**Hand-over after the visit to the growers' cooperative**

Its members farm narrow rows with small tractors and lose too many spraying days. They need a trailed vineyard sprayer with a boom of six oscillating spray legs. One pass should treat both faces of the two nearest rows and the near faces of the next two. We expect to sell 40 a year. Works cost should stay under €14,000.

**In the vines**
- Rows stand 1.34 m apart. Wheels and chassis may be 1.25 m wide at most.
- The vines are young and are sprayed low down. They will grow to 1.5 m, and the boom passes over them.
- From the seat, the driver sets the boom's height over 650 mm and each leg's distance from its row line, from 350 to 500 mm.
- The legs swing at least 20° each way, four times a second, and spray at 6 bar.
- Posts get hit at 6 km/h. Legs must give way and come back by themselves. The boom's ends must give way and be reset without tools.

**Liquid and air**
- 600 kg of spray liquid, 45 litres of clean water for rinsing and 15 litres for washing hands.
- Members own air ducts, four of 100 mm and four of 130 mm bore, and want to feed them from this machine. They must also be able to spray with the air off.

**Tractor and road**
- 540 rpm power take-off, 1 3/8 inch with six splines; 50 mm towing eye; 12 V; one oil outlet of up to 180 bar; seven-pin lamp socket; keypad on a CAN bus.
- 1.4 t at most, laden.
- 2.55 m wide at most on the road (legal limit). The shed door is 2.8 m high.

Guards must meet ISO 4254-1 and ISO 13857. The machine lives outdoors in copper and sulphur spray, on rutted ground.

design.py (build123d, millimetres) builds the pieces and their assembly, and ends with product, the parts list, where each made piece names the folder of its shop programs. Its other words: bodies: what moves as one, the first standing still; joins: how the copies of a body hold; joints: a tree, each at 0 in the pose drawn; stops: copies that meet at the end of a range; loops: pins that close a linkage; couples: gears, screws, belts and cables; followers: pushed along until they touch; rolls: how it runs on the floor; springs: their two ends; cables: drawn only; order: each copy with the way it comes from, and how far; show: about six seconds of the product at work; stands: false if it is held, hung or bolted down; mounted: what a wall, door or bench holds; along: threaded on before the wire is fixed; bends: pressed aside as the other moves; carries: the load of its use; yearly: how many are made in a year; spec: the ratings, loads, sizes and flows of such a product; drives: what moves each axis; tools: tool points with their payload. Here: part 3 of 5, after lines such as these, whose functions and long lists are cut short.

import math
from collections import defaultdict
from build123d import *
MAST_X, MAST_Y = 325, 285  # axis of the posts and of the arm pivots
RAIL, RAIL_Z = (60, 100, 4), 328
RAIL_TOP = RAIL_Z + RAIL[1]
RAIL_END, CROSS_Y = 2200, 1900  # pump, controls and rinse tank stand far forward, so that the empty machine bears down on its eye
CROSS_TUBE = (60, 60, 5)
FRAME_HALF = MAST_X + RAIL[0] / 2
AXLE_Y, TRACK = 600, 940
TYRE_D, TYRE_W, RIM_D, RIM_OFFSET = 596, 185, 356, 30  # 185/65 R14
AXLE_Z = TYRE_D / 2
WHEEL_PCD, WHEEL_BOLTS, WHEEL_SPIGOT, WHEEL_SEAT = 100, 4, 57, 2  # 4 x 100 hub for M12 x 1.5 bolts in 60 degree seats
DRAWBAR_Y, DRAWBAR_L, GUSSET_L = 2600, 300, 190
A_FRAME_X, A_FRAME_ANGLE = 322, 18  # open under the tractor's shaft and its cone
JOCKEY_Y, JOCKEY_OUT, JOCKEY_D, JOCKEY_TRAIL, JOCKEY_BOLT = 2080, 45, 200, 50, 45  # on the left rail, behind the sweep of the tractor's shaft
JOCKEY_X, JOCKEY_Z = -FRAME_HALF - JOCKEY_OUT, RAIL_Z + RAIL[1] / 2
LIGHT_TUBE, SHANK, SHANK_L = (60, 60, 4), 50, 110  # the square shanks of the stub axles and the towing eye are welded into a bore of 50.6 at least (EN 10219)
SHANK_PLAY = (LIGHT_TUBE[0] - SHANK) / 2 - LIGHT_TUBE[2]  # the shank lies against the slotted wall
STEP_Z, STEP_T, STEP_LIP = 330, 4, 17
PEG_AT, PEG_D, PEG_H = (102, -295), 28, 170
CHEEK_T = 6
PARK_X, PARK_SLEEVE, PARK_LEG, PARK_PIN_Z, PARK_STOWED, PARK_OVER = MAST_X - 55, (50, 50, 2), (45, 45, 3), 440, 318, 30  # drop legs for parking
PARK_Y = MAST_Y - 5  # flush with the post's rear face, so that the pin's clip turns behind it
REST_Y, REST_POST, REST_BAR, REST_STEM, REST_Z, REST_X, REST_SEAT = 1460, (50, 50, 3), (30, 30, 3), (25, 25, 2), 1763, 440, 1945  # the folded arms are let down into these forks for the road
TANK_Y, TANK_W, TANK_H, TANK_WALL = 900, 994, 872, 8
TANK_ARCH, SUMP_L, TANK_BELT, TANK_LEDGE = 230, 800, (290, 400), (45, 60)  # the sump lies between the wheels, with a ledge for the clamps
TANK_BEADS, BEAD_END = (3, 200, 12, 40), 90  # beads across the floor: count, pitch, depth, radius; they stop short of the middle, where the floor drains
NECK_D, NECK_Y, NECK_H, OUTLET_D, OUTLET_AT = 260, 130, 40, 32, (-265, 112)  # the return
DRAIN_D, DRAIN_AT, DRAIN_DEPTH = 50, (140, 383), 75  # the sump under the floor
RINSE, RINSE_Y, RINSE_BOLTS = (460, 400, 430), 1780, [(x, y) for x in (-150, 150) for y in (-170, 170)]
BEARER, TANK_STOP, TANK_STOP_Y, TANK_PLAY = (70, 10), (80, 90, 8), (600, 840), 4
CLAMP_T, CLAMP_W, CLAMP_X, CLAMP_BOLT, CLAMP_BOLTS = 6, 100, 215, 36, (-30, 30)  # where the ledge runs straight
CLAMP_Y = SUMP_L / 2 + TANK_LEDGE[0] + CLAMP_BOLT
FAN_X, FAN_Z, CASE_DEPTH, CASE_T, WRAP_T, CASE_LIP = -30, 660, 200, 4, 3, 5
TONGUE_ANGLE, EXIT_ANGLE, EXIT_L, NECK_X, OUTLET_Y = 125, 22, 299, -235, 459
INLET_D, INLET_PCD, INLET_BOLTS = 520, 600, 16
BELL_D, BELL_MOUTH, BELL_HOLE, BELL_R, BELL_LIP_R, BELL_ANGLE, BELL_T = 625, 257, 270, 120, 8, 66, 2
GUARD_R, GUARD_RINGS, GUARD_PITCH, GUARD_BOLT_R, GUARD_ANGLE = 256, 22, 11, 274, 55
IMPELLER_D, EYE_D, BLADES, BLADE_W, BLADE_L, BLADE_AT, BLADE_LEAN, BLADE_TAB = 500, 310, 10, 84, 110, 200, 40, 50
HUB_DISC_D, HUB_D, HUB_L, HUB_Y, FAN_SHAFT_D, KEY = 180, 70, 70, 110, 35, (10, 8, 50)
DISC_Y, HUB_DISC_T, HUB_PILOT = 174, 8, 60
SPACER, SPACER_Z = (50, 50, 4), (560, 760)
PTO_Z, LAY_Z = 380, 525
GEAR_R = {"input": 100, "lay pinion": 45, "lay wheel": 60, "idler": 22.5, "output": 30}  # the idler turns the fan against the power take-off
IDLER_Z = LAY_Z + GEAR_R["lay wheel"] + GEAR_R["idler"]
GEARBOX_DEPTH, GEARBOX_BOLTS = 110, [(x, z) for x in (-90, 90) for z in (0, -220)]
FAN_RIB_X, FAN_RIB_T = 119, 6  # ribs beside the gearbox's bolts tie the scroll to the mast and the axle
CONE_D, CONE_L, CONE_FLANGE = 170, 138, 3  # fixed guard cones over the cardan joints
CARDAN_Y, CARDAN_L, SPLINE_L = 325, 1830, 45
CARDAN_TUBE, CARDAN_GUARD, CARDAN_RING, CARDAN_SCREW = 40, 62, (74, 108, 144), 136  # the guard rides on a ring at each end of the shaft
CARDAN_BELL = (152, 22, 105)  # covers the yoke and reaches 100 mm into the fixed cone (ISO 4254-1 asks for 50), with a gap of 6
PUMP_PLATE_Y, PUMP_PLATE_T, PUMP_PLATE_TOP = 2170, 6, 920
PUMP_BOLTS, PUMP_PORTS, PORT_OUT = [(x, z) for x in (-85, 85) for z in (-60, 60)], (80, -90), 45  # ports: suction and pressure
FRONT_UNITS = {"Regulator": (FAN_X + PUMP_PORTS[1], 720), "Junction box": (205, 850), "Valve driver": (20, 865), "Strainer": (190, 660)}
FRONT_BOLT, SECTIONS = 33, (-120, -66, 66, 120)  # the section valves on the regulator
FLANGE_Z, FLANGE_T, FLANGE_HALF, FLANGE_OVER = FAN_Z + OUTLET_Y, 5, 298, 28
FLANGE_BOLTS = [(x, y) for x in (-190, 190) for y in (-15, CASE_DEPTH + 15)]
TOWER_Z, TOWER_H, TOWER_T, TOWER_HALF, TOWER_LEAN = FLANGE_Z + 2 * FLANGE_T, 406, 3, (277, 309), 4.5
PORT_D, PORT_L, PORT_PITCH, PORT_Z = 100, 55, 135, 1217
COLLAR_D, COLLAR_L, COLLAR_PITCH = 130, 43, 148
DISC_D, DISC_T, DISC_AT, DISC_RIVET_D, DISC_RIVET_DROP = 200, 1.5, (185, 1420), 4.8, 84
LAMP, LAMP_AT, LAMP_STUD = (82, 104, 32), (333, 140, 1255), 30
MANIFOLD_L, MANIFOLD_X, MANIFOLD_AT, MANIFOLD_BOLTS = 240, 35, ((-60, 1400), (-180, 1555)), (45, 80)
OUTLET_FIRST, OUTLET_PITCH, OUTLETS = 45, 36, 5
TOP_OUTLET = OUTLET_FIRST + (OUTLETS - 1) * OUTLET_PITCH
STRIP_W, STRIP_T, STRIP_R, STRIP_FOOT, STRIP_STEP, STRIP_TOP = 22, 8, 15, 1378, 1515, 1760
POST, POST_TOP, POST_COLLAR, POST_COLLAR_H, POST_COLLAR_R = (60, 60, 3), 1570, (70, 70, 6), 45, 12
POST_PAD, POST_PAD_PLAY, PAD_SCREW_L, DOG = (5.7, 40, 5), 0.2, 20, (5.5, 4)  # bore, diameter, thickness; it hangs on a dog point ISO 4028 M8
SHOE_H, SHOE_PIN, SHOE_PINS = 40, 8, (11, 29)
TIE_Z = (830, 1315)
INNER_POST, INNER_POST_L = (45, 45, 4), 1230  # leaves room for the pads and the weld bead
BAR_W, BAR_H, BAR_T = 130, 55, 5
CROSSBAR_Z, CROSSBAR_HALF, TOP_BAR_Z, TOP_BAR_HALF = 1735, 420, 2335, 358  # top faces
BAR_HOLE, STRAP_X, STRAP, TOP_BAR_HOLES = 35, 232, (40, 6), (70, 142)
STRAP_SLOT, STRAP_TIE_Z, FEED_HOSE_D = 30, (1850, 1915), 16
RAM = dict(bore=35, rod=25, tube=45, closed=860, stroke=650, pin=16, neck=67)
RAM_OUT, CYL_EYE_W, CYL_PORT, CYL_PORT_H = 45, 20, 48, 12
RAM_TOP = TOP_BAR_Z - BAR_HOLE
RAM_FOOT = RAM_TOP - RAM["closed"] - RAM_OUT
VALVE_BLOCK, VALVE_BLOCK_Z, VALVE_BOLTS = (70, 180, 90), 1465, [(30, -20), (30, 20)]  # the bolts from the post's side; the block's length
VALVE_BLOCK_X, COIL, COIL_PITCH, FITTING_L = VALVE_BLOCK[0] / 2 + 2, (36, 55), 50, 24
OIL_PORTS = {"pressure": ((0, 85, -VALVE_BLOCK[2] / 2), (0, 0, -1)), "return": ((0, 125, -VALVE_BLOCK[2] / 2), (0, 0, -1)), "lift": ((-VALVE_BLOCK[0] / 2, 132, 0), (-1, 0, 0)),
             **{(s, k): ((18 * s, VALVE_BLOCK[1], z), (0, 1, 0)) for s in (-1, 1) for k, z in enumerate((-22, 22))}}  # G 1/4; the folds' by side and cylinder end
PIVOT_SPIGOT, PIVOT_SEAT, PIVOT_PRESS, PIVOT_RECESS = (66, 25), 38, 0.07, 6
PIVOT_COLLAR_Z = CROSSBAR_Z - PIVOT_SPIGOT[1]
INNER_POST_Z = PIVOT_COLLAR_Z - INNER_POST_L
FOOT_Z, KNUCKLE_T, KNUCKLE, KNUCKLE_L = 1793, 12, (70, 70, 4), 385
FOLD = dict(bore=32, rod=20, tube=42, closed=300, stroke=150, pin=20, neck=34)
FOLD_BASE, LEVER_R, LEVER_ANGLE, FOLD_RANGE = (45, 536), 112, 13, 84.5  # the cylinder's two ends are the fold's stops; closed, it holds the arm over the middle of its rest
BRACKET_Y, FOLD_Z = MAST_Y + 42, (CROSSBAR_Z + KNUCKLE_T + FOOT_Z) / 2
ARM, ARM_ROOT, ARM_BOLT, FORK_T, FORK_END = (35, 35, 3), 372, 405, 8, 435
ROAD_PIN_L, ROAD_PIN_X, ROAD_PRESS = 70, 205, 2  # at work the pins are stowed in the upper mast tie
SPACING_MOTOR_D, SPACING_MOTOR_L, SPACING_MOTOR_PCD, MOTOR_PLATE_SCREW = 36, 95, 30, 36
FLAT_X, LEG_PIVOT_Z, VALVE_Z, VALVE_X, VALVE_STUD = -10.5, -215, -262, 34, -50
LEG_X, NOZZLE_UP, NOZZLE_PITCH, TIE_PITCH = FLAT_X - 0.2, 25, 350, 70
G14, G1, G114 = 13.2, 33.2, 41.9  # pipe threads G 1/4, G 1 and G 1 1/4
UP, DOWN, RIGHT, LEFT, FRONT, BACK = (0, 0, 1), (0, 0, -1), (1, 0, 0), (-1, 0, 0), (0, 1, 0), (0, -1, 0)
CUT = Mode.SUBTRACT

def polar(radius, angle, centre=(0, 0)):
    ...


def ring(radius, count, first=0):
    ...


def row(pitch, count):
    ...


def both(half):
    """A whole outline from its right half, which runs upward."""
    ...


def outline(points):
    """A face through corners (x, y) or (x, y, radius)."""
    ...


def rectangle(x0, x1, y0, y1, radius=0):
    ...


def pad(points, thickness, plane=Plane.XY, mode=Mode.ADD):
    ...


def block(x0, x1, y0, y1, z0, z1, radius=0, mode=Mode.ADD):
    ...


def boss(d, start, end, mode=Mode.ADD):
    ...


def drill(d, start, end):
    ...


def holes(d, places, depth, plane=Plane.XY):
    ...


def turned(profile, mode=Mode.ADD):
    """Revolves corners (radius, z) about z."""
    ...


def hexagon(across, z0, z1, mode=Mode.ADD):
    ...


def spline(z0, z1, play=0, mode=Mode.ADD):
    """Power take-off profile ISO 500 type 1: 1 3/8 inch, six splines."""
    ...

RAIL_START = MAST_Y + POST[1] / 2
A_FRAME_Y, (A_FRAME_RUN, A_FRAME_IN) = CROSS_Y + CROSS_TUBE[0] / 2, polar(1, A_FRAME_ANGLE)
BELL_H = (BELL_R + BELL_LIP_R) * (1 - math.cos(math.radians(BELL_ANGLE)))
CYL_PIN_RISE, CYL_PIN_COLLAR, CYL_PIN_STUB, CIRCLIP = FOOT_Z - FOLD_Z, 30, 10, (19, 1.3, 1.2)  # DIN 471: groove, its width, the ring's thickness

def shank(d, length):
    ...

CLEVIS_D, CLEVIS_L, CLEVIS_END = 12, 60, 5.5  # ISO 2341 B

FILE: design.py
def make_spacing_motor():
    r = SPACING_MOTOR_D / 2
    with BuildPart() as motor:
        turned([(4.05, -2), (11, -2), (11, 0), (r, 0), (r, 40), (r - 0.8, 40), (r - 0.8, 46), (r, 46), (r, SPACING_MOTOR_L, 2), (0, SPACING_MOTOR_L), (0, 30), (4.05, 30)])
        holes(3, ring(SPACING_MOTOR_PCD / 2, 4, 45), 8)
    return motor.part


def make_leg_valve():
    x = VALVE_X
    with BuildPart() as valve:
        for d, low, high in ((34, -22, 12), (30, -30, -22), (36, -56, -30), (14, -76, 30), (20, -70, -64), (20, 18, 24)):
            boss(d, (x, 0, low), (x, 0, high))
        boss(11, (LEG_X, 0, VALVE_STUD), (x, 0, VALVE_STUD))
        drill(6, (LEG_X, 0, VALVE_STUD), (LEG_X + 12, 0, VALVE_STUD))
        drill(6, (x, 0, -76), (x, 0, 30))
    return valve.part


NOZZLE_CAP, OVERHEAD_CAP, STEM_L, STEM_BORE = 66, 46, 19, 4
SEAL_BORE, SEAL_GROOVE, SEAL_AT = 9.6, (7.2, 2.1), 16.2  # the O-ring seals sideways, squeezed from 1.5 to 1.2 whatever the sheet's thickness
ELBOW_DEPTH, ELBOW_Z = 10.5, 21


def nozzle_stem(cap):
    spigot, groove, half = SEAL_BORE / 2 - 0.05, SEAL_GROOVE[0] / 2, SEAL_GROOVE[1] / 2
    turned([(0, -STEM_L), (spigot - 0.6, -STEM_L), (spigot, 0.6 - STEM_L), (spigot, -SEAL_AT - half), (groove, -SEAL_AT - half), (groove, half - SEAL_AT), (spigot, half - SEAL_AT), (spigot, -12),
            (G14 / 2, -12), (G14 / 2, 0), (11, 0), (11, cap - 16), (14, cap - 16), (14, cap), (0, cap)])
    block(-19, 19, -2, 2, cap - 14, cap - 2)  # wings of the bayonet cap


def make_nozzle_holder():
    with BuildPart() as holder:
        nozzle_stem(NOZZLE_CAP)
        block(-15, 15, -16, 44, 0, 36, 6)
        boss(28, (0, 30, 36), (0, 30, 58))  # anti-drip valve
        boss(22, (0, 30, 58), (0, 30, 64))
        drill(STEM_BORE, (0, 0, -STEM_L), (0, 0, NOZZLE_CAP))
    return holder.part


def make_overhead_holder():
    with BuildPart() as holder:
        nozzle_stem(OVERHEAD_CAP)
        drill(STEM_BORE, (0, 0, -STEM_L), (0, 0, OVERHEAD_CAP))
    return holder.part


def make_nozzle_tip():
    with BuildPart() as tip:
        turned([(3, 0), (7.5, 0), (7.5, 4), (5, 4), (5, 12, 3), (0.6, 12), (0.6, 9), (3, 7)])
        block(-0.6, 0.6, -5, 5, 10.5, 12, mode=CUT)  # the slit that spreads the fan
    return tip.part


def make_elbow():
    r = SEAL_BORE / 2
    with BuildPart() as elbow:
        block(-8.5, 8.5, -8.5, 8.5, 0, ELBOW_Z + 6.5, 2)
        boss(12, (0, 0, ELBOW_Z), (0, 26, ELBOW_Z))
        turned([(0, 0), (G14 / 2, 0), (G14 / 2, ELBOW_DEPTH), (r + 0.4, ELBOW_DEPTH), (r, ELBOW_DEPTH + 1), (r, 17), (3.5, 17), (3.5, ELBOW_Z + 4), (0, ELBOW_Z + 4)], CUT)
        drill(6, (0, 0, ELBOW_Z), (0, 26, ELBOW_Z))
    return elbow.part


def make_distributor():
    with BuildPart() as part:
        block(-12, 12, -27, 27, 0, 28, 4)
        shank(6, 12)
        boss(16, (0, 0, 16), (40, 0, 16))
        drill(10, (0, -23, 16), (0, 23, 16))
        drill(9, (0, 0, 16), (40, 0, 16))
        for y in row(18, 3):
            boss(13, (0, y, 28), (0, y, 38))
            drill(6, (0, y, 16), (0, y, 38))
    return part.part


def make_manifold():
    levels = [OUTLET_FIRST + k * OUTLET_PITCH for k in range(OUTLETS)]
    with BuildPart() as manifold:
        block(-MANIFOLD_X, MANIFOLD_X, 0, 10, MANIFOLD_BOLTS[0] - 12, MANIFOLD_BOLTS[1] + 12)
        for s in (-1, 1):
            x = s * MANIFOLD_X
            for d, low, high in ((38, 0, MANIFOLD_L), (46, 0, 22), (46, MANIFOLD_L - 24, MANIFOLD_L), (20, -30, 0)):
                boss(d, (x, 0, low), (x, 0, high))
            for z in levels:
                boss(16, (x, 0, z), (x + s * 28, 0, z))
                boss(26, (x + s * 26, 0, z), (x + s * 42, 0, z))
            for z in (levels[0], levels[-1]):
                boss(16, (x + s * 42, 0, z), (x + s * 75, 0, z))
            drill(8, (x, 0, levels[-1]), (x + s * 75, 0, levels[-1]))  # the other outlets are capped
            drill(28, (x, 0, 6), (x, 0, MANIFOLD_L - 8))
            drill(13, (x, 0, -30), (x, 0, 6))
        for z in MANIFOLD_BOLTS:
            drill(6, (0, 0, z), (0, 10, z))
    return manifold.part


def make_manifold_union():
    with BuildPart() as union:
        hexagon(22, 0, 16)
        holes(16, [(0, 0)], 16)
    return union.part


def make_lamp():
    x, y, deep = LAMP[0] / 2, LAMP[1] / 2, LAMP[2]
    with BuildPart() as lamp:
        block(-x, x, -y, y, 0, deep, 10)
        fillet(lamp.edges().group_by(Axis.Z)[-1], 4)
        block(-15, 15, 6 - y, y - 6, deep - 4, deep, mode=CUT)
        holes(9, [(a, b) for a in (-26, 26) for b in row(14, 6)], 1, Plane.XY.offset(deep - 1))
        for stud in (-LAMP_STUD, LAMP_STUD):
            boss(5, (0, stud, -14), (0, stud, 0))
    return lamp.part


def make_lamp_reflector():
    with BuildPart() as lens:
        block(-15, 15, 6 - LAMP[1] / 2, LAMP[1] / 2 - 6, LAMP[2] - 4, LAMP[2] + 1)
    return lens.part

def make_fan_guard():
    with BuildPart() as guard:
        wires = [Solid.make_torus(GUARD_R - k * GUARD_PITCH, 1.5, Plane.XY.offset(8.4).rotated((0, 0, 32))) for k in range(GUARD_RINGS)]
        for k in range(4):
            leg = Plane.XY.rotated((0, 0, GUARD_ANGLE + 90 * k))
            on = lambda x, y, z: leg.from_local_coords((x, y, z))
            for y in (-8, 8):
                boss(5, on(16, y, 5), on(GUARD_BOLT_R - 9, y, 5))
            pad(rectangle(GUARD_BOLT_R - 16, GUARD_BOLT_R + 11, -11, 11, 8), 4, leg)
            boss(5, (*polar(86, GUARD_ANGLE + 45 + 90 * k), 5), (*polar(GUARD_R + 3, GUARD_ANGLE + 45 + 90 * k), 5))
        add(wires)
        holes(9, ring(GUARD_BOLT_R, 4, GUARD_ANGLE), 4)
    return guard.part


def cylinder_eye(z, way, pin):
    boss(pin + 16, (0, -CYL_EYE_W / 2, z), (0, CYL_EYE_W / 2, z))
    block(-12, 12, -CYL_EYE_W / 2, CYL_EYE_W / 2, *sorted((z, z + way * 21)))
    drill(pin + 0.1, (0, -CYL_EYE_W, z), (0, CYL_EYE_W, z))


def barrel(bore, rod, tube, closed, stroke, pin, neck, ports):
    r, top, gland_z = tube / 2, closed - neck, 60 + stroke
    nose = [(r, top)] if ports == 2 else [(r, gland_z), (r - 4, gland_z + 15), (r - 4, top - 6), (r - 1, top - 6), (r - 1, top)]
    with BuildPart() as part:
        turned([(0, 20), (r - 4, 20), (r, 26), *nose, (rod / 2 + 0.05, top), (rod / 2 + 0.05, gland_z), (bore / 2, gland_z), (bore / 2, 34), (0, 34)])
        cylinder_eye(0, 1, pin)
        for z in (CYL_PORT, gland_z + 12)[:ports]:
            boss(20, (bore / 2 + 1, 0, z), (r + CYL_PORT_H, 0, z))
            drill(G14, (r, 0, z), (r + CYL_PORT_H, 0, z))
    return part.part


def piston_rod(bore, rod, tube, closed, stroke, pin, neck):
    with BuildPart() as part:
        turned([(0, 34), (bore / 2 - 0.05, 34), (bore / 2 - 0.05, 60), (rod / 2, 60), (rod / 2, closed - 20), (0, closed - 20)])
        if neck > 2 * rod:  # the ram's head flares toward its eye
            pad(both([(rod / 2 - 3, closed - neck + 2), (rod + 2, closed - 22), (rod + 2, closed - 12)]), CYL_EYE_W, Plane.XZ.offset(-CYL_EYE_W / 2))
        cylinder_eye(closed, -1, pin)
    return part.part


BURST_VALVE_L = 42
FOLD_PORT_X, FOLD_PORTS = FOLD["tube"] / 2 + CYL_PORT_H, (CYL_PORT, 72 + FOLD["stroke"])


def port_valve(length):
    with BuildPart() as valve:
        hexagon(19, 0, length - 12)
        boss(G14, (0, 0, -10), (0, 0, length))
    return valve.part


def make_valve_block():
    x, length, top = VALVE_BLOCK[0] / 2, VALVE_BLOCK[1], VALVE_BLOCK[2] / 2
    with BuildPart() as part:
        block(-x, x, 0, length, -top, top, 3)
        for y in row(COIL_PITCH, 3):
            boss(COIL[0], (0, length / 2 + y, top), (0, length / 2 + y, top + COIL[1]))
        block(12, x, length / 2 - COIL_PITCH - 12, length / 2 + COIL_PITCH + 12, top + 15, top + COIL[1] - 15, 3)  # the coils' connector
        for point, way in OIL_PORTS.values():
            pad(ring(19 / math.sqrt(3), 6), FITTING_L, Plane(point, z_dir=way))
        for out, z in VALVE_BOLTS:
            drill(8, (out - VALVE_BLOCK_X, 0, z), (out - VALVE_BLOCK_X, 16, z))
    return part.part


def make_tyre():
    r, half, bead = TYRE_D / 2, TYRE_W / 2, RIM_D / 2
    grooves = [p for z in (-52, -19, 19, 52) for p in ((r, z - 3.5), (r - 7, z - 3), (r - 7, z + 3), (r, z + 3.5))]
    with BuildPart() as tyre:
        turned([(bead, -70), (bead + 14, -70), (bead + 50, -half, 60), (r, -half + 4, 28), *grooves, (r, half - 4, 28), (bead + 50, half, 60), (bead + 14, 70), (bead, 70),
                (bead, 58), (bead + 52, half - 12, 40), (r - 16, half - 14, 20), (r - 16, 14 - half, 20), (bead + 52, 12 - half, 40), (bead, -58)])
        add([Rot(0, 0, 9 * k) * Solid.make_box(14, 5, 34, Plane((r - 9, -2.5, z))) for k in range(40) for z in (-94, 60)], mode=CUT)  # shoulder blocks
    return tyre.part


def make_rim():
    bead, face, centre = RIM_D / 2, RIM_OFFSET, (WHEEL_SPIGOT + 0.1) / 2
    with BuildPart() as rim:
        turned([(bead - 3, -74), (bead + 13, -74), (bead + 13, -70), (bead, -70), (bead, 70), (bead + 13, 70), (bead + 13, 74), (bead - 3, 74), (bead - 3, 24),
                (120, face + 26), (75, face + 5), (centre, face + 5), (centre, face), (76, face), (120, face + 21), (bead - 3, 19)])
        with PolarLocations(WHEEL_PCD / 2, WHEEL_BOLTS):  # pressed 60 degree seats
            add(Solid.make_cone(16, 13, 3, Plane.XY.offset(face + 5)))
            add(Solid.make_cone(7, 11, 4 * math.sqrt(3), Plane.XY.offset(face + WHEEL_SEAT)), mode=CUT)
        holes(14, ring(WHEEL_PCD / 2, WHEEL_BOLTS), 5, Plane.XY.offset(face))
        holes(30, ring(143, 8), 60)
    return rim.part


HUB_FACE = TRACK / 2 + RIM_OFFSET - FRAME_HALF


def make_stub_axle():
    half = SHANK / 2
    with BuildPart() as stub:
        block(-half, half, -half, half, -SHANK_L, 14, 4)
        turned([(0, 0), (22, 0), (22, HUB_FACE - 80), (17.5, HUB_FACE - 80), (17.5, HUB_FACE + 10), (22, HUB_FACE + 10), (22, HUB_FACE + 22), (0, HUB_FACE + 22)])
    return stub.part


def make_wheel_hub():
    with BuildPart() as hub:
        turned([(17.55, -79.9), (36, -79.9), (40, -14), (68, -14), (68, 0), (WHEEL_SPIGOT / 2, 0), (WHEEL_SPIGOT / 2, 36, 8), (0, 36), (0, 26), (24, 26), (24, 9.9), (17.55, 9.9)])
        holes(12, ring(WHEEL_PCD / 2, WHEEL_BOLTS), 14, Plane.XY.offset(-14))
    return hub.part


def make_towing_eye():
    half = SHANK / 2
    with BuildPart() as eye:
        block(-half, half, -half, half, -SHANK_L, 30, 4)
        boss(36, (0, 0, 30), (0, 0, 62))
        add(Solid.make_torus(40, 15, Plane((0, 0, 95), x_dir=UP, z_dir=FRONT)))
    return eye.part


def make_jockey_post():
    axle, seat = JOCKEY_D / 2, JOCKEY_OUT
    with BuildPart() as post:
        boss(48, (0, 0, JOCKEY_D + 12), (0, 0, 640))
        block(seat - 8, seat, -JOCKEY_BOLT - 16, JOCKEY_BOLT + 16, JOCKEY_Z - 40, JOCKEY_Z + 40)
        block(0, seat, -20, 20, JOCKEY_Z - 30, JOCKEY_Z + 30)
        block(-32, 32, -30, 25, JOCKEY_D + 6, JOCKEY_D + 12)
        for x in (-32, 26):
            pad([(-30, JOCKEY_D + 6), (-JOCKEY_TRAIL - 20, axle - 16), (20 - JOCKEY_TRAIL, axle - 16), (25, JOCKEY_D + 6)], 6, Plane.YZ.offset(x))
        boss(20, (-32, -JOCKEY_TRAIL, axle), (32, -JOCKEY_TRAIL, axle))
        block(-8, 8, -8, 90, 640, 648)
        boss(24, (0, 80, 648), (0, 80, 720))
        for y in (-JOCKEY_BOLT, JOCKEY_BOLT):
            drill(11, (seat - 8, y, JOCKEY_Z), (seat, y, JOCKEY_Z))
    return post.part


def make_jockey_wheel():
    with BuildPart() as wheel:
        turned([(10.1, -25.5), (JOCKEY_D / 2, -25.5, 12), (JOCKEY_D / 2, 25.5, 12), (10.1, 25.5)])
    return wheel.part


def make_tank_lid():
    r = NECK_D / 2
    with BuildPart() as lid:
        turned([(r + 0.6, -25), (r + 14, -25), (r + 14, 8, 6), (0, 16), (0, 8), (r - 8, 0), (r + 0.6, 0)])
        block(-70, 70, -8, 8, 10, 36, 6)
    return lid.part


def make_tank_outlet():
    with BuildPart() as outlet:
        turned([(11, -TANK_WALL), (OUTLET_D / 2, -TANK_WALL), (OUTLET_D / 2, 0), (28, 0), (28, 8), (12.5, 8), (12.5, 45), (11, 45)])
    return outlet.part


SUMP_TAIL, COCK_L = (75, -48), 70


def make_tank_sump():
    """Hangs under z = 0; its spigot ends below the floor's inside."""
    r, (reach, z) = DRAIN_D / 2, SUMP_TAIL
    with BuildPart() as sump:
        turned([(0, -DRAIN_DEPTH), (r + 5, -DRAIN_DEPTH, 4), (r + 5, -8), (r + 15, -8), (r + 15, 0), (r, 0), (r, TANK_WALL - 2), (0, TANK_WALL - 2)])
        boss(25, (0, 0, z), (0, reach, z))
        drill(DRAIN_D - 6, (0, 0, 14 - DRAIN_DEPTH), (0, 0, TANK_WALL))
        drill(21, (0, 0, z), (0, reach, z))
        drill(G1, (0, 0, -DRAIN_DEPTH), (0, 0, 14 - DRAIN_DEPTH))
    return sump.part


def make_drain_valve():
    with BuildPart() as valve:
        turned([(0, -COCK_L), (16, -COCK_L), (16, -50), (26, -46), (26, 0), (G1 / 2, 0), (G1 / 2, 13), (0, 13)])
        boss(20, (0, 0, -24), (42, 0, -24))
        block(36, 44, -10, 90, -34, -14)  # its lever, shut
        drill(25, (0, 0, -12), (0, 0, 13))
        drill(25, (0, 0, -COCK_L), (0, 0, -36))
    return valve.part


def make_rinse_tank():
    x, y, height = RINSE[0] / 2, RINSE[1] / 2, RINSE[2]
    (tail_x, tail_z), tap = FRONT_UNITS["Strainer"], FRAME_HALF + 90
    with BuildPart() as tank:
        block(-x, x, -y, y, 0, height, 30)
        fillet(tank.edges().group_by(Axis.Z)[-1], 25)
        for left, right in ((5 - x, 108 - x), (113 - x, x - 5)):  # for the hands, and for rinsing
            block(left, right, 5 - y, y - 5, 16, height - 15, 30, CUT)
            boss(min(160, right - left - 30), ((left + right) / 2 + 12, 0, height - 10), ((left + right) / 2 + 12, 0, height + 28))
        boss(25, (tail_x, y - 4, tail_z - RAIL_TOP), (tail_x, y + 35, tail_z - RAIL_TOP))  # on a dip tube
        boss(26, (2 - x, -100, 28), (-tap, -100, 28))  # from the compartment's floor over the rail
        boss(32, (-tap, -100, -12), (-tap, -100, 50))  # push-button tap, shut
        drill(18, (10 - x, -100, 28), (20 - tap, -100, 28))
        drill(14, (-tap, -100, -12), (-tap, -100, 8))
        holes(8, RINSE_BOLTS, 14)
    return tank.part


def guard_cone(z):
    r = CONE_D / 2
    return Solid.revolve(Plane.XZ * outline([(r - 15, z), (r, z + 30), (r, z + CONE_L), (r - 3, z + CONE_L), (r - 3, z + 31), (r - 18, z)]), 360, Axis.Z)


def make_guard_cone():
    with BuildPart() as cone:
        block(-98, 98, -73, 73, 0, CONE_FLANGE, 13)
        holes(CONE_D - 36, [(0, 0)], CONE_FLANGE)
        holes(11, PUMP_BOLTS, CONE_FLANGE)
        add(guard_cone(CONE_FLANGE))
    return cone.part


# The gearbox has the fan's axis as origin and each of its shafts its own axis, on the scroll's front plate; z points forward.
def make_gearbox():
    lay, pto = FAN_Z - LAY_Z, FAN_Z - PTO_Z
    with BuildPart() as case:
        block(-110, 110, -90, pto + 110, 0, GEARBOX_DEPTH, 85)
        block(-103, 103, -55, pto + 103, 16, GEARBOX_DEPTH - 14, 80, CUT)
        drill(45.1, (0, 0, 0), (0, 0, 16))
        drill(30.1, (0, 0, 90), (0, 0, GEARBOX_DEPTH - 4))
        drill(25.1, (0, lay, 4), (0, lay, GEARBOX_DEPTH - 4))
        drill(20.1, (0, FAN_Z - IDLER_Z, 4), (0, FAN_Z - IDLER_Z, GEARBOX_DEPTH - 4))
        drill(35.1, (0, pto, 4), (0, pto, GEARBOX_DEPTH))
        with Locations((0, pto, 0)):
            add(guard_cone(GEARBOX_DEPTH))
        holes(10, [(x, -z) for x, z in GEARBOX_BOLTS], 15)
        boss(10, (70, lay, GEARBOX_DEPTH - 2), (70, lay, GEARBOX_DEPTH + 50))  # knob of the neutral
    return case.part


def make_gearbox_input():
    start = CARDAN_Y - CASE_DEPTH
    with BuildPart() as shaft:
        boss(35, (0, 0, 4.1), (0, 0, start))
        boss(2 * GEAR_R["input"] - 0.5, (0, 0, 62), (0, 0, 88))
        spline(start, start + SPLINE_L)
    return shaft.part


def make_gearbox_layshaft():
    with BuildPart() as shaft:
        boss(25, (0, 0, 4.1), (0, 0, GEARBOX_DEPTH - 4.1))
        boss(2 * GEAR_R["lay pinion"] - 0.5, (0, 0, 62), (0, 0, 88))
        boss(2 * GEAR_R["lay wheel"] - 0.5, (0, 0, 26), (0, 0, 52))
    return shaft.part


def make_gearbox_idler():
    with BuildPart() as shaft:
        boss(20, (0, 0, 4.1), (0, 0, GEARBOX_DEPTH - 4.1))
        boss(2 * GEAR_R["idler"] - 0.5, (0, 0, 26), (0, 0, 52))
    return shaft.part


KEY_Z = HUB_Y + HUB_L / 2 - CASE_DEPTH


def make_gearbox_output():
    end, shoulder, r = HUB_Y + 2 - CASE_DEPTH, HUB_Y + HUB_L - CASE_DEPTH, FAN_SHAFT_D / 2
    with BuildPart() as shaft:
        turned([(6, end), (r - 1, end), (r - 0.01, end + 1), (r - 0.01, shoulder), (22.5, shoulder), (22.5, 26), (GEAR_R["output"] - 0.25, 26), (GEAR_R["output"] - 0.25, 52),
                (15, 52), (15, GEARBOX_DEPTH - 4.1), (0, GEARBOX_DEPTH - 4.1), (0, end + 32), (6, end + 32)])
        pad(rectangle(-KEY[0] / 2, KEY[0] / 2, KEY_Z - KEY[2] / 2, KEY_Z + KEY[2] / 2, KEY[0] / 2 - 0.1), KEY[1], Plane.YZ.offset(r - 5), CUT)
    return shaft.part


def both_ends(end):
    return end + [(r, CARDAN_L - z) for r, z in reversed(end)]


def make_cardan_shaft():
    with BuildPart() as shaft:
        turned(both_ends([(0, 0), (26, 0), (26, 20), (36.5, 26), (36.5, 100), (CARDAN_TUBE / 2, CARDAN_RING[1] - 0.2)]))
        for z in (0, CARDAN_L - SPLINE_L - 1):
            spline(z, z + SPLINE_L + 1, 0.05, CUT)
    return shaft.part


def make_cardan_guard():
    (d, start, end), r, bore = CARDAN_RING, CARDAN_GUARD / 2, CARDAN_TUBE / 2 + 0.15
    with BuildPart() as guard:
        turned(both_ends([(0, start), (d / 2, start), (d / 2, end), (r, end)]))
        turned(both_ends([(0, start), (bore, start), (bore, end - 2), (r - 2.5, end - 2)]), CUT)
        for z in (CARDAN_SCREW, CARDAN_L - CARDAN_SCREW):
            drill(5, (d / 2 - 12, 0, z), (d, 0, z))
    return guard.part


BELL_NECK = CARDAN_RING[0] / 2 + 0.1 + CONE_FLANGE


def make_cardan_bell():
    (d, start, end), neck, t = CARDAN_BELL, BELL_NECK - CONE_FLANGE, CONE_FLANGE
    with BuildPart() as bell:
        turned([(d / 2, start), (d / 2, end), (neck + t, end + 20), (neck + t, CARDAN_RING[2]), (neck, CARDAN_RING[2]), (neck, end + 18), (d / 2 - t, end - 2), (d / 2 - t, start)])
        drill(5.5, (0, 0, CARDAN_SCREW), (d, 0, CARDAN_SCREW))
    return bell.part


PUMP_L, PUMP_Y, PORT_RISE = 110, PUMP_PLATE_Y + PUMP_PLATE_T, 115


def make_pump():
    with BuildPart() as pump:
        boss(150, (0, 0, 0), (0, 0, PUMP_L))
        block(-98, 98, -73, 73, 0, 14, 13)
        for angle in (270, 30, 150):
            boss(78, (*polar(60, angle), PUMP_L / 2), (*polar(115, angle), PUMP_L / 2))
            boss(80, (*polar(115, angle), PUMP_L / 2), (*polar(132, angle), PUMP_L / 2))
        for x in PUMP_PORTS:  # the tails point up, away from the shaft
            boss(34, (x / 2, -25, PORT_OUT), (x * 1.15, -58, PORT_OUT))
            boss(24, (x, -50, PORT_OUT), (x, -PORT_RISE, PORT_OUT))
        add(guard_cone(PUMP_L))
        drill(35.1, (0, 0, 0), (0, 0, PUMP_L))
        drill(76, (0, 0, 30), (0, 0, PUMP_L - 30))
        holes(10, PUMP_BOLTS, 14)
    return pump.part


def make_pump_shaft():
    rear = CARDAN_Y + CARDAN_L - PUMP_Y
    with BuildPart() as shaft:
        boss(35, (0, 0, rear), (0, 0, PUMP_L + 10))
        boss(60, (6, 0, 30.1), (6, 0, PUMP_L - 30.1))  # eccentric
        spline(rear - SPLINE_L, rear)
        spline(PUMP_L + 10, PUMP_L + 80)
    return shaft.part


def front_unit(x, y, deep):
    block(-x, x, -y, y, 0, deep, 6)
    holes(8, [(-FRONT_BOLT, 0), (FRONT_BOLT, 0)], 14)


GAUGE_OUT, RETURN_X = 75, -130


def make_regulator():
    with BuildPart() as unit:
        front_unit(145, 25, 90)
        for x in SECTIONS:
            boss(46, (x, -25, PORT_OUT), (x, -85, PORT_OUT))
            boss(20, (x, 0, 0), (x, 0, -30))
        boss(50, (0, -25, 32), (0, -75, 32))  # the regulating knob
        boss(20, (0, 25, PORT_OUT), (0, 55, PORT_OUT))
        boss(50, (-70, 25, PORT_OUT), (-70, 135, PORT_OUT))  # pressure filter
        boss(36, (60, 25, PORT_OUT), (60, 90, PORT_OUT))  # safety valve
        boss(25, (RETURN_X, 25, PORT_OUT), (RETURN_X, 55, PORT_OUT))  # return
        drill(G14, (0, -25, GAUGE_OUT), (0, -11, GAUGE_OUT))
    return unit.part


def make_pressure_gauge():
    with BuildPart() as gauge:
        block(-7, 7, -7, 7, 0, 14)
        boss(G14, (0, 0, -11), (0, 0, 0))
        boss(63, (0, -9.5, 41), (0, 18, 41))
        drill(57, (0, 15, 41), (0, 16, 41))
        drill(54, (0, 16, 41), (0, 18, 41))
    return gauge.part


def make_gauge_dial():
    with BuildPart() as dial:
        boss(57, (0, 15, 41), (0, 16, 41))
    return dial.part


def make_junction_box():
    with BuildPart() as unit:
        front_unit(80, 60, 80)
    return unit.part


def make_valve_driver():
    with BuildPart() as unit:
        front_unit(65, 45, 36)
    return unit.part


def make_stop_button():
    with BuildPart() as button:
        turned([(0, 0), (14, 0), (14, 16), (20, 18), (20, 30, 6), (0, 32)])
    return button.part


STRAINER_TAIL, SUCTION_BACK = 62, 60


def make_strainer():
    with BuildPart() as unit:
        front_unit(44, 26, 90)
        boss(80, (0, 26, PORT_OUT), (0, 150, PORT_OUT))
        boss(G114, (0, 0, -28), (0, 0, 0))
        boss(25, (0, 0, PORT_OUT), (-STRAINER_TAIL, 0, PORT_OUT))
        drill(21, (0, 0, PORT_OUT), (-STRAINER_TAIL, 0, PORT_OUT))
        drill(30, (0, 0, -28), (0, 0, PORT_OUT + 15))
    return unit.part


def make_suction_valve():
    """On the strainer's inlet, in the strainer's coordinates: from the tank below, from the rinse tank behind."""
    z = -SUCTION_BACK
    with BuildPart() as valve:
        boss(48, (0, 0, -14), (0, 0, z))
        boss(66, (-30, 0, z), (36, 0, z))
        boss(25, (0, 0, z), (0, 65, z))
        boss(25, (0, 0, z), (0, 0, z - 55))
        boss(16, (36, 0, z), (112, 0, z))
        block(112, 124, -90, 14, z - 12, z + 12)  # its lever, at the machine's side
        drill(G114, (0, 0, -14), (0, 0, -29))
        drill(21, (0, 0, -29), (0, 0, z - 10))
        drill(20, (0, 0, z), (0, 65, z))
    return valve.part


# ---------------------------------------------------------------- where each copy goes, in the order of assembly
PLACES, BODIES, JOINS = defaultdict(list), defaultdict(list), []
JOINTS, LOOPS, COUPLES, FOLLOWERS, STOPS, SPRINGS, BENDS, DRIVES, TOOLS, CABLES = ([] for _ in range(10))


def at(point, z_dir=UP, x_dir=None):
    return Location(Plane(point, x_dir=x_dir or (FRONT if abs(z_dir[0]) > 0.9 else RIGHT), z_dir=z_dir))


def listed(vector):
    return [round(v, 4) for v in vector]


class Bench:
    """Steps of assembly for one body, in the coordinates of frame."""

    def __init__(self, body, frame=Location(), steps=None):
        self.body, self.frame, self.steps = body, frame, [] if steps is None else steps

    def on(self, body=None, shift=Location()):
        return Bench(body or self.body, self.frame * shift, self.steps)

    def aside(self, body=None):
        return Bench(body or self.body, self.frame)

    def point(self, point):
        return listed((self.frame * Pos(*point)).position)

    def way(self, way):
        return listed(Vector(self.point(way)) - self.frame.position)

    def move(self, way, travel):
        return {"path": [self.way(leg) for leg in way]} if isinstance(way, list) else {"from": self.way(way), "travel": travel}

    def put(self, name, place, way=None, travel=150, **joins):
        """One copy; without a way it goes in with the one before. joins: kind = the copies that it is joined to."""
        PLACES[name].append(self.frame * place)
        copy = f"{name}-{len(PLACES[name])}"
        BODIES[self.body].append(copy)
        if way or not self.steps:
            self.steps.append({"put": [copy], **(self.move(way, travel) if way else {})})
        else:
            self.steps[-1]["put"].append(copy)
        JOINS.extend([copy, other, kind] for kind, others in joins.items() for other in ([others] if isinstance(others, str) else others))
        return copy

    def fasten(self, name, points, way, travel=80, **joins):
        """Screws, nuts or washers that bear at points and come from way."""
        return [self.put(name, at(point, way), None if k else way, travel, **joins) for k, point in enumerate(points)]

    def tie(self, name, place, around):
        self.steps[-1] = {"put": [self.put(name, place, UP, tie=around)], "in_place": "tied"}

    def fit(self, name, group, way, travel=300):
        self.steps += [{"group": name, "steps": group.steps}, {"put": ["@" + name], **self.move(way, travel)}]

    def joint(self, name, kind, moves, point, axis, **more):
        JOINTS.append({"name": name, "type": kind, "on": self.body, "moves": moves, "at": self.point(point), "axis": self.way(axis), **more})

    def via(self, point, way):
        return [self.body, self.point(point), self.way(way)]


SIDES = {-1: "left", 1: "right"}
frame = Bench("frame")
valves = frame.on(shift=Pos(FRAME_HALF + VALVE_BLOCK_X, MAST_Y + CHEEK_T / 2, VALVE_BLOCK_Z))


def weld_frame():
    axle = frame.put("Axle", at((0, AXLE_Y - SHANK_PLAY, AXLE_Z), RIGHT))
    rails = [frame.put("Rail", at((s * MAST_X, RAIL_START, RAIL_Z + RAIL[1] / 2), FRONT, (s, 0, 0)), UP, weld=axle) for s in SIDES]
    front = frame.put("Cross tube", at((0, CROSS_Y, AXLE_Z), RIGHT), DOWN, weld=rails)
    for y in row(TANK_BEADS[1], TANK_BEADS[0] + 1):
        frame.put("Tank bearer", at((0, TANK_Y + y, RAIL_TOP - BEARER[1] / 2), RIGHT), UP, weld=rails)
    for y in sorted({y for _, y in RINSE_BOLTS}):
        frame.put("Rinse bearer", at((0, RINSE_Y + y, RAIL_TOP - BEARER[1] / 2), RIGHT), UP, weld=rails)
    struts = []
    for s, rail in zip(SIDES, rails):
        for end in (-1, 1):
            frame.put("Clamp seat", at((s * CLAMP_X, TANK_Y + end * CLAMP_Y, RAIL_TOP - BEARER[1]), UP, (s, 0, 0)), UP, weld=rail)
        along, across = (-s * A_FRAME_IN, A_FRAME_RUN, 0), (s * A_FRAME_RUN, A_FRAME_IN, 0)
        struts.append(frame.put("Drawbar strut", at((s * A_FRAME_X, A_FRAME_Y, AXLE_Z), along, across), DOWN, weld=[front, rail]))
    gusset = frame.put("Drawbar gusset", Pos(0, DRAWBAR_Y, AXLE_Z - CROSS_TUBE[1] / 2 - KNUCKLE_T), DOWN, weld=struts)
    drawbar = frame.put("Drawbar", at((0, DRAWBAR_Y, AXLE_Z), FRONT, UP), UP, weld=[gusset, *struts])
    frame.put("Towing eye", at((0, DRAWBAR_Y + DRAWBAR_L, AXLE_Z + SHANK_PLAY), FRONT, LEFT), FRONT, weld=drawbar)
    for s, side in SIDES.items():
        frame.put("Stub axle", at((s * FRAME_HALF, AXLE_Y, AXLE_Z), (s, 0, 0)), (s, 0, 0), 200, weld=axle)
        frame.on(f"{side} wheel").put("Wheel hub", at((s * (FRAME_HALF + HUB_FACE), AXLE_Y, AXLE_Z), (s, 0, 0)))
    frame.put("Pump plate", at((0, PUMP_Y, 0), BACK), UP, 700, weld=rails + struts)
    foot = frame.put("Cross tube", at((0, REST_Y, RAIL_TOP + CROSS_TUBE[1] / 2), RIGHT), UP, weld=rails)
    upright = frame.put("Rest post", Pos(0, REST_Y, RAIL_TOP + CROSS_TUBE[1]), UP, weld=foot)
    bar = frame.put("Rest bar", at((0, REST_Y, REST_Z + REST_BAR[1] / 2), RIGHT), UP, weld=upright)
    for s in SIDES:
        stem = frame.put("Rest stem", Pos(s * REST_X, REST_Y, REST_Z + REST_BAR[1]), UP, weld=bar)
        frame.put("Rest fork", at((s * REST_X, REST_Y, REST_SEAT), UP, (s, 0, 0)), UP, weld=stem)
    posts = [frame.put("Mast post", Pos(s * MAST_X, MAST_Y, RAIL_Z), BACK, weld=rail) for s, rail in zip(SIDES, rails)]
    ties = [frame.put("Mast tie", at((0, MAST_Y, z), RIGHT), BACK, weld=posts) for z in TIE_Z]
    for s in SIDES:
        frame.put("Ram lug", at((0, MAST_Y + s * (CYL_EYE_W / 2 + 0.5), RAM_FOOT), (0, s, 0), (-s, 0, 0)), UP, weld=ties[1])
    frame.put("Valve plate", at((FRAME_HALF, MAST_Y + CHEEK_T / 2, VALVE_BLOCK_Z), BACK), RIGHT, weld=posts[1])
    spacers, cheeks = [], []
    for s, post, rail in zip(SIDES, posts, rails):
        frame.put("Post collar", Pos(s * MAST_X, MAST_Y, POST_TOP - POST_COLLAR_H), UP, weld=post)
        frame.put("Parking sleeve", Pos(s * PARK_X, PARK_Y, PARK_PIN_Z), (-s, 0, 0), weld=post)
        for y in TANK_STOP_Y:
            frame.put("Tank stop", at((s * FRAME_HALF, y, RAIL_TOP), (s, 0, 0), (0, s, 0)), (s, 0, 0), weld=rail)
        cheeks.append(frame.put("Step cheek", at((s * (FRAME_HALF + CHEEK_T / 2) - CHEEK_T / 2, 0, 0), RIGHT), (s, 0, 0), weld=[post, rail]))
        spacers += [frame.put("Scroll spacer", at((s * MAST_X, CASE_DEPTH, z), FRONT), BACK, weld=post) for z in SPACER_Z]
    spacers += [frame.put("Fan rib", at((FAN_X + s * FAN_RIB_X - FAN_RIB_T / 2, 0, 0), RIGHT), BACK, weld=[axle, ties[0]]) for s in SIDES]
    scroll = frame.aside()
    front = scroll.put("Scroll front plate", at((FAN_X, CASE_DEPTH, FAN_Z), BACK))
    wrap = scroll.put("Scroll wrap", at((FAN_X, CASE_DEPTH - CASE_T, FAN_Z), BACK), BACK, 250, weld=front)
    neck = scroll.put("Scroll neck", at((FAN_X + NECK_X - WRAP_T, CASE_T, FAN_Z), RIGHT), BACK, 250, weld=[front, wrap])
    inlet = scroll.aside()
    rear = inlet.put("Scroll rear plate", at((FAN_X, CASE_T, FAN_Z), BACK), weld=[wrap, neck])
    inlet.fasten("Scroll nut", [(FAN_X + x, CASE_T, FAN_Z + z) for x, z in ring(INLET_PCD / 2, INLET_BOLTS) + ring(GUARD_BOLT_R, 4, GUARD_ANGLE)], FRONT, weld=rear)
    scroll.fit("inlet", inlet, BACK)
    scroll.put("Outlet flange", Pos(0, 0, FLANGE_Z), UP, weld=[front, rear, neck])
    frame.fit("scroll", scroll, BACK, 500)
    JOINS.extend([spacer, front, "weld"] for spacer in spacers)
    step = frame.put("Step", Pos(0, 0, STEP_Z - STEP_T), BACK, 600, weld=cheeks)
    for s in SIDES:
        frame.put("Step peg", Pos(s * PEG_AT[0], PEG_AT[1], STEP_Z), UP, 200, weld=step)


def fit_clevis_pin(body, name, length, x, y, z, across):
    """A pin with its washer and clip, from the front through a tube."""
    head, pinned = y + across / 2, frame.on(body)
    pin = pinned.put(name, at((x, head, z), FRONT), FRONT)
    frame.fasten("Washer M12", [(x, head - across, z)], BACK, 20)
    pinned.put("Parking clip", at((x, head - length + CLEVIS_END, z), FRONT, UP), DOWN, 50, clamp=pin)
    frame.joint(body, "hinge", body, (x, y, z), FRONT)


def fit_running_gear():
    for s, side in SIDES.items():
        out, wheel, prop = (s, 0, 0), frame.on(f"{side} wheel"), frame.aside()
        foot = prop.put("Parking foot", Pos(s * PARK_X, PARK_Y, PARK_STOWED))
        prop.put("Parking leg", Pos(s * PARK_X, PARK_Y, PARK_STOWED), UP, weld=foot)
        frame.fit(f"{side} parking leg", prop, DOWN, 600)
        fit_clevis_pin(f"{side} parking pin", "Parking pin", CLEVIS_L, s * PARK_X, PARK_Y, PARK_PIN_Z, PARK_SLEEVE[1])
        fit_clevis_pin(f"{side} road pin", "Road pin", ROAD_PIN_L, s * ROAD_PIN_X, MAST_Y, TIE_Z[1], LIGHT_TUBE[0])  # stowed
        wheel.put("Rim", at((s * TRACK / 2, AXLE_Y, AXLE_Z), out), out, 300)
        tyre = wheel.put("Tyre", at((s * TRACK / 2, AXLE_Y, AXLE_Z), out))
        wheel.fasten("Wheel bolt", [(s * (FRAME_HALF + HUB_FACE + WHEEL_SEAT), y, z) for y, z in (polar(WHEEL_PCD / 2, a, (AXLE_Y, AXLE_Z)) for a in range(0, 360, 360 // WHEEL_BOLTS))], out, 120)
        frame.joint(f"{side} wheel", "hinge", wheel.body, (s * TRACK / 2, AXLE_Y, AXLE_Z), RIGHT)
    centre = (JOCKEY_X, JOCKEY_Y - JOCKEY_TRAIL, JOCKEY_D / 2)
    through = lambda x: [(x - FRAME_HALF, JOCKEY_Y + s * JOCKEY_BOLT, JOCKEY_Z) for s in SIDES]
    frame.fasten("Jockey sleeve", through(RAIL[0] - RAIL[2]), LEFT)
    frame.put("Jockey post", Pos(JOCKEY_X, JOCKEY_Y, 0), LEFT, 400)
    frame.on("jockey wheel").put("Jockey wheel", at(centre, RIGHT))
    frame.fasten("Bolt M10x90", through(-8), LEFT, 110)
    frame.fasten("Lock nut M10", through(RAIL[0]), RIGHT)
    frame.joint("jockey wheel", "hinge", "jockey wheel", centre, RIGHT)


def fit_driveline():
    pto, lay, idler, fan = map(frame.on, ("driveline", "layshaft", "idler", "fan"))
    train = ((pto, "input", PTO_Z), (lay, "layshaft", LAY_Z), (idler, "idler", IDLER_Z), (fan, "output", FAN_Z))
    on_axis = lambda y, z: at((FAN_X, y, z), FRONT)
    frame.put("Fan gearbox", on_axis(CASE_DEPTH, FAN_Z), [(0, 95, 0), (0, 0, -900)])
    shafts = [bench.put(f"Gearbox {name}", on_axis(CASE_DEPTH, z)) for bench, name, z in train]
    ends = {1: CARDAN_Y, -1: CARDAN_Y + CARDAN_L}
    frame.put("Cardan bell", at((FAN_X, ends[1], PTO_Z), FRONT, DOWN))  # each bell lies in its cone until the shaft is threaded through
    for k, (x, z) in enumerate(GEARBOX_BOLTS):
        frame.put("Bolt M10x16", at((FAN_X + x, CASE_DEPTH - CASE_T, FAN_Z + z), BACK), None if k else [(0, -300, 0), (0, 0, 1200)])
    fan.put("Fan key", at((FAN_X + FAN_SHAFT_D / 2 - 5, CASE_DEPTH + KEY_Z, FAN_Z), RIGHT), [(20, 0, 0), (0, -600, 0)])
    wheel = fan.aside()
    hub = wheel.put("Impeller hub", on_axis(HUB_Y, FAN_Z))
    backing = wheel.put("Hub disc", at((FAN_X, DISC_Y, FAN_Z), BACK), FRONT, weld=hub)
    disc = wheel.put("Impeller disc", at((FAN_X, DISC_Y + CASE_T, FAN_Z), BACK), FRONT, weld=[hub, backing])
    blades = []
    for angle in range(0, 360, 360 // BLADES):
        (x, z), (a, b) = polar(BLADE_AT, angle, (FAN_X, FAN_Z)), polar(1, angle - BLADE_LEAN)
        blades.append(wheel.put("Impeller blade", at((x, DISC_Y, z), (-b, 0, a), (-a, 0, -b)), BACK, weld=disc))
    wheel.put("Impeller shroud", at((FAN_X, DISC_Y - BLADE_W, FAN_Z), BACK), BACK, weld=blades)
    fan.fit("impeller", wheel, [(0, -250, 0), (0, 0, 900)])  # bored after welding, then balanced on its bore in two planes to ISO 21940 G 6.3 by grinding the rims
    fan.fasten("Hub washer", [(FAN_X, HUB_Y, FAN_Z)], BACK, 500)
    fan.fasten("Bolt M12x30", [(FAN_X, HUB_Y - 4, FAN_Z)], BACK, 500)
    frame.put("Inlet bell", at((FAN_X, BELL_H - BELL_T, FAN_Z), BACK), [(0, -120, 0), (0, 0, 900)])
    frame.fasten("Bolt M8x16", [(FAN_X + x, -BELL_T, FAN_Z + z) for x, z in ring(INLET_PCD / 2, INLET_BOLTS)], BACK)
    frame.put("Fan guard", at((FAN_X, -BELL_T, FAN_Z), BACK), [(0, -60, 0), (0, 0, 900)])
    frame.fasten("Bolt M8x20", [(FAN_X + x, -BELL_T - 4, FAN_Z + z) for x, z in ring(GUARD_BOLT_R, 4, GUARD_ANGLE)], BACK)
    frame.put("Guard cone", at((FAN_X, PUMP_PLATE_Y, PTO_Z), BACK), [(0, -10, 0), (0, 0, 900)])
    frame.put("Cardan bell", at((FAN_X, ends[-1], PTO_Z), BACK, DOWN))
    pto.put("Cardan shaft", on_axis(CARDAN_Y, PTO_Z), FRONT, 2900)
    frame.put("Cardan guard", at((FAN_X, CARDAN_Y, PTO_Z), FRONT, DOWN))
    frame.fasten("Screw M5x12", [(FAN_X, y + way * CARDAN_SCREW, PTO_Z - BELL_NECK) for way, y in ends.items()], DOWN)
    frame.put("Pump", on_axis(PUMP_Y, PTO_Z), [(0, 70, 0), (0, 0, 800)])
    pto.put("Pump shaft", on_axis(PUMP_Y, PTO_Z))
    for k, (x, z) in enumerate(PUMP_BOLTS):
        frame.put("Bolt M10x20", at((FAN_X + x, PUMP_PLATE_Y - CONE_FLANGE, PTO_Z + z), BACK), None if k else [(0, -CONE_L - 22, 0), (0, 0, 1700)])
    frame.put("Edge profile", at((0, PUMP_Y, 0), BACK), LEFT, 100, clamp="Pump plate-1")
    for name, (x, z) in FRONT_UNITS.items():
        frame.put(name, at((x, PUMP_Y, z), FRONT), FRONT, 200)
        if name == "Junction box":
            frame.put("Stop button", at((x + 80, PUMP_Y + 40, z), RIGHT))
        frame.fasten("Bolt M8x16", [(x + s * FRONT_BOLT, PUMP_PLATE_Y, z) for s in SIDES], BACK)
    (x, z), (gauge_x, gauge_z) = FRONT_UNITS["Strainer"], FRONT_UNITS["Regulator"]
    frame.put("Suction valve", at((x, PUMP_Y, z), FRONT), BACK, 60)
    frame.put("Pressure gauge", Pos(gauge_x, PUMP_Y + GAUGE_OUT, gauge_z + 25), UP)
    frame.put("Gauge dial", Pos(gauge_x, PUMP_Y + GAUGE_OUT, gauge_z + 25))
    for bench, _, z in train:
        frame.joint(bench.body, "hinge", bench.body, (FAN_X, CASE_DEPTH + GEARBOX_DEPTH / 2, z), FRONT)
    for k, (driver, driven) in enumerate((("input", "lay pinion"), ("lay wheel", "idler"), ("idler", "output"))):
        COUPLES.append({"follows": train[k + 1][0].body, "drive": train[k][0].body, "ratio": -GEAR_R[driver] / GEAR_R[driven], "between": [shafts[k + 1], shafts[k]], "unit": True})

def fit_tank():
    built, sump = frame.aside(), Pos(DRAIN_AT[0], TANK_Y + DRAIN_AT[1], RAIL_TOP)
    tank = built.put("Tank", Pos(0, TANK_Y, RAIL_TOP))
    built.put("Tank outlet", at((OUTLET_AT[0], TANK_Y + SUMP_L / 2, RAIL_TOP + OUTLET_AT[1]), FRONT), FRONT, weld=tank)
    built.put("Tank sump", sump, DOWN, weld=tank)
    built.put("Tank lid", Pos(0, TANK_Y + NECK_Y, RAIL_TOP + TANK_H + NECK_H), UP, weld=tank)  # only its ring is welded
    frame.fit("tank", built, UP, 1800)
    frame.put("Drain valve", sump * Pos(0, 0, -DRAIN_DEPTH), DOWN)
    for s in SIDES:
        for end in (-1, 1):
            clamp, seat = frame.aside(), at((s * CLAMP_X, TANK_Y + end * CLAMP_Y, RAIL_TOP), UP, (-end, 0, 0))
            clamp.put("Clamp pad", seat, DOWN, glue=clamp.put("Tank clamp", seat))
            frame.fit(f"tank clamp {s} {end}", clamp, [(0, 0, 2), (-s * 25, end * 15, 0), (0, 0, 70), (0, end * 30, 0), (0, 0, 120), (s * 700, 0, 0)])
            frame.fasten("Bolt M10x16", [(s * CLAMP_X + x, TANK_Y + end * CLAMP_Y, RAIL_TOP + CLAMP_T) for x in CLAMP_BOLTS], UP)
    frame.put("Rinse tank", Pos(0, RINSE_Y, RAIL_TOP), UP, 600)
    frame.fasten("Bolt M8x20", [(x, RINSE_Y + y, RAIL_TOP - BEARER[1]) for x, y in RINSE_BOLTS], DOWN)


def fit_tower():
    tower, top = frame.aside(), TOWER_Z + TOWER_H - TOWER_T
    base = tower.put("Outlet grille", Pos(0, 0, FLANGE_Z + FLANGE_T))
    front = tower.put("Tower front plate", at((0, CASE_DEPTH, TOWER_Z), BACK), UP, weld=base)
    wrap = tower.put("Tower wrap", Pos(0, CASE_DEPTH / 2, top - TOWER_T), BACK, 300, weld=[base, front])
    rear = tower.put("Tower rear plate", at((0, TOWER_T, TOWER_Z), BACK), BACK, weld=[base, wrap])
    for port, collar in zip(row(PORT_PITCH, 4), row(COLLAR_PITCH, 4)):
        tower.put("Air port", at((port, 0, PORT_Z), BACK), BACK, weld=rear)
        tower.put("Air collar", Pos(collar, CASE_DEPTH / 2, top), UP, weld=wrap)
    x, y, z = LAMP_AT
    for s in SIDES:
        tower.put("Lamp bracket", at((s * x, y + (1 + s) * CASE_T / 2, z), (0, -s, 0), (s, 0, 0)), (s, 0, 0), weld=wrap)
    tower.put("Manifold strip", Pos(0, 0, STRIP_FOOT), BACK, weld=rear)
    tower.put("Speed disc", at((DISC_AT[0], 0, DISC_AT[1]), BACK), BACK, glue=rear)
    tower.fasten("Disc rivet", [(DISC_AT[0], -DISC_T, DISC_AT[1] - DISC_RIVET_DROP)], BACK, stake=rear)
    for s in SIDES:
        tower.put("Lamp", at((s * x, y, z), BACK), BACK, 250)
        tower.put("Lamp reflector", at((s * x, y, z), BACK))
        tower.fasten("Lock nut M5", [(s * x, y + CASE_T, z + k * LAMP_STUD) for k in (-1, 1)], FRONT)
    for y, z in MANIFOLD_AT:
        manifold = tower.put("Manifold", Pos(0, y, z), UP, 450)
        for s in SIDES:
            tower.put("Manifold union", at((s * (MANIFOLD_X + 58), y, z + TOP_OUTLET), (s, 0, 0)), (s, 0, 0), 40)
        for s in SIDES:
            tower.put("Hose clamp", Pos(s * MANIFOLD_X, y, z - 14), DOWN, 40, clamp=manifold)
        tower.fasten("Bolt M6x16", [(0, y - STRIP_T, z + up) for up in MANIFOLD_BOLTS], BACK)
    frame.fit("tower", tower, UP, 600)
    frame.fasten("Bolt M8x20", [(x, y, TOWER_Z) for x, y in FLANGE_BOLTS], UP, 22)
    frame.fasten("Lock nut M8", [(x, y, FLANGE_Z) for x, y in FLANGE_BOLTS], DOWN, 20)
    valves.put("Valve block", Pos(), RIGHT)
    frame.fasten("Bolt M8x20", [(FRAME_HALF + out, MAST_Y - CHEEK_T / 2, VALVE_BLOCK_Z + z) for out, z in VALVE_BOLTS], BACK)


carriage = frame.on("carriage")
ARMS, FOLDS = {s: frame.on(f"{side} arm") for s, side in SIDES.items()}, {}


def fit_mast():
    lug = CYL_EYE_W / 2 + 0.5 + FORK_T
    ram = frame.put("Ram barrel", at((0, MAST_Y, RAM_FOOT), UP, LEFT), UP, 300)
    rod = carriage.put("Ram rod", Pos(0, MAST_Y, RAM_FOOT + RAM_OUT))
    frame.fasten("Bolt M16x60", [(0, MAST_Y + lug, RAM_FOOT)], FRONT)
    frame.fasten("Lock nut M16", [(0, MAST_Y - lug, RAM_FOOT)], BACK, 25)
    frame.fasten("Burst valve", [(-RAM["tube"] / 2 - CYL_PORT_H, MAST_Y, RAM_FOOT + CYL_PORT)], LEFT)
    weldment, posts, bases = carriage.aside(), {}, {}
    bar = weldment.put("Crossbar", Pos(0, MAST_Y, CROSSBAR_Z))
    plate = weldment.put("Cylinder bracket", Pos(0, BRACKET_Y, CROSSBAR_Z), UP, weld=bar)
    for s, side in SIDES.items():
        kingpin = weldment.aside()
        collar = kingpin.put("Pivot collar", Pos(s * MAST_X, MAST_Y, PIVOT_COLLAR_Z), weld=bar)
        kingpin.put("Pivot pin", Pos(s * MAST_X, MAST_Y, PIVOT_COLLAR_Z + PIVOT_RECESS), UP, press=collar, weld=collar)
        weldment.fit(f"{side} kingpin", kingpin, UP)
        posts[s] = weldment.put("Inner post", Pos(s * MAST_X, MAST_Y, INNER_POST_Z), DOWN, weld=collar)
        weldment.put("Hose hook", at((s * (CROSSBAR_HALF - 40), MAST_Y, CROSSBAR_Z - BAR_T - CHEEK_T), UP, (s, 0, 0)), (s, 0, 0), weld=bar)
        bases[s] = weldment.put("Cylinder pin", Pos(s * FOLD_BASE[0], FOLD_BASE[1], FOLD_Z - CYL_PIN_RISE), UP, weld=plate)
    for s, post in posts.items():
        weldment.put("Post shoe" if s > 0 else "Floating shoe", Pos(s * MAST_X, MAST_Y, INNER_POST_Z), DOWN)
        weldment.fasten("Shoe pin", [(s * (MAST_X - INNER_POST[0] / 2), MAST_Y, INNER_POST_Z + z) for z in SHOE_PINS], (s, 0, 0), press=post)
    carriage.fit("carriage", weldment, UP, 1900)
    back = INNER_POST[0] / 2 + POST_PAD_PLAY + POST_PAD[2]
    for s in SIDES:
        for x, y, _ in (FRONT, BACK, LEFT, RIGHT) if s > 0 else (FRONT, BACK):
            seat = lambda out: (s * MAST_X + x * out, MAST_Y + y * out, POST_TOP - POST_COLLAR_H + POST_PAD[1] / 2)
            frame.put("Post pad", at(seat(back), (-x, -y, 0)), [(0, 0, 80), (x * 30, y * 30, 0), (s * 300, 0, 0) if y else (0, 400, 0)])
            frame.fasten("Pad screw", [seat(back - DOG[1] + PAD_SCREW_L)], (x, y, 0), 25, glue=f"Post collar-{1 + (s > 0)}")  # threadlocker, medium strength
            frame.fasten("Nut M8", [seat(POST_COLLAR[0] / 2)], (x, y, 0), 20)
        fit_knuckle(s, bases[s])
    top = carriage.put("Top bar", Pos(0, MAST_Y, TOP_BAR_Z), UP)
    carriage.fasten("Bolt M20x35", [(s * MAST_X, MAST_Y, TOP_BAR_Z) for s in SIDES], UP)
    for s in SIDES:
        carriage.put("Ram spacer", at((0, MAST_Y + s * CYL_EYE_W / 2, RAM_TOP), (0, s, 0)), [(40, 0, 0), (0, 0, -70), (0, s * 200, 0)])
    carriage.fasten("Ram bolt", [(0, MAST_Y - BAR_W / 2, RAM_TOP)], BACK, 180)
    carriage.fasten("Lock nut M16", [(0, MAST_Y + BAR_W / 2, RAM_TOP)], FRONT)
    for s in SIDES:
        strap = carriage.put("Strap", at((s * STRAP_X, MAST_Y - BAR_W / 2, CROSSBAR_Z - BAR_HOLE), BACK), BACK)
        carriage.fasten("Bolt M10x25", [(s * STRAP_X, MAST_Y - BAR_W / 2 - STRAP[1], z - BAR_HOLE) for z in (CROSSBAR_Z, TOP_BAR_Z)], BACK)
        for z in (CROSSBAR_Z, TOP_BAR_Z):
            carriage.put("Lock nut M10", at((s * STRAP_X, MAST_Y - BAR_W / 2 + BAR_T, z - BAR_HOLE), FRONT), [(0, 25, 0), (0, 0, -60), (0, 400, 0)])
        for z in STRAP_TIE_Z:
            carriage.tie("Strap tie", Pos(s * STRAP_X, MAST_Y - BAR_W / 2, z), strap)
    limits = [-RAM_OUT, RAM["stroke"] - RAM_OUT]
    frame.joint("lift", "slide", "carriage", (0, MAST_Y, POST_TOP), UP, range=limits)
    STOPS.extend({"joint": "lift", "at": end, "between": [rod, ram]} for end in limits)
    DRIVES.append({"joint": "lift", "by": [ram, rod], "rated": 5000, "peak": 9600, "speed": 80, "brake": True})  # 100 bar on 35 mm
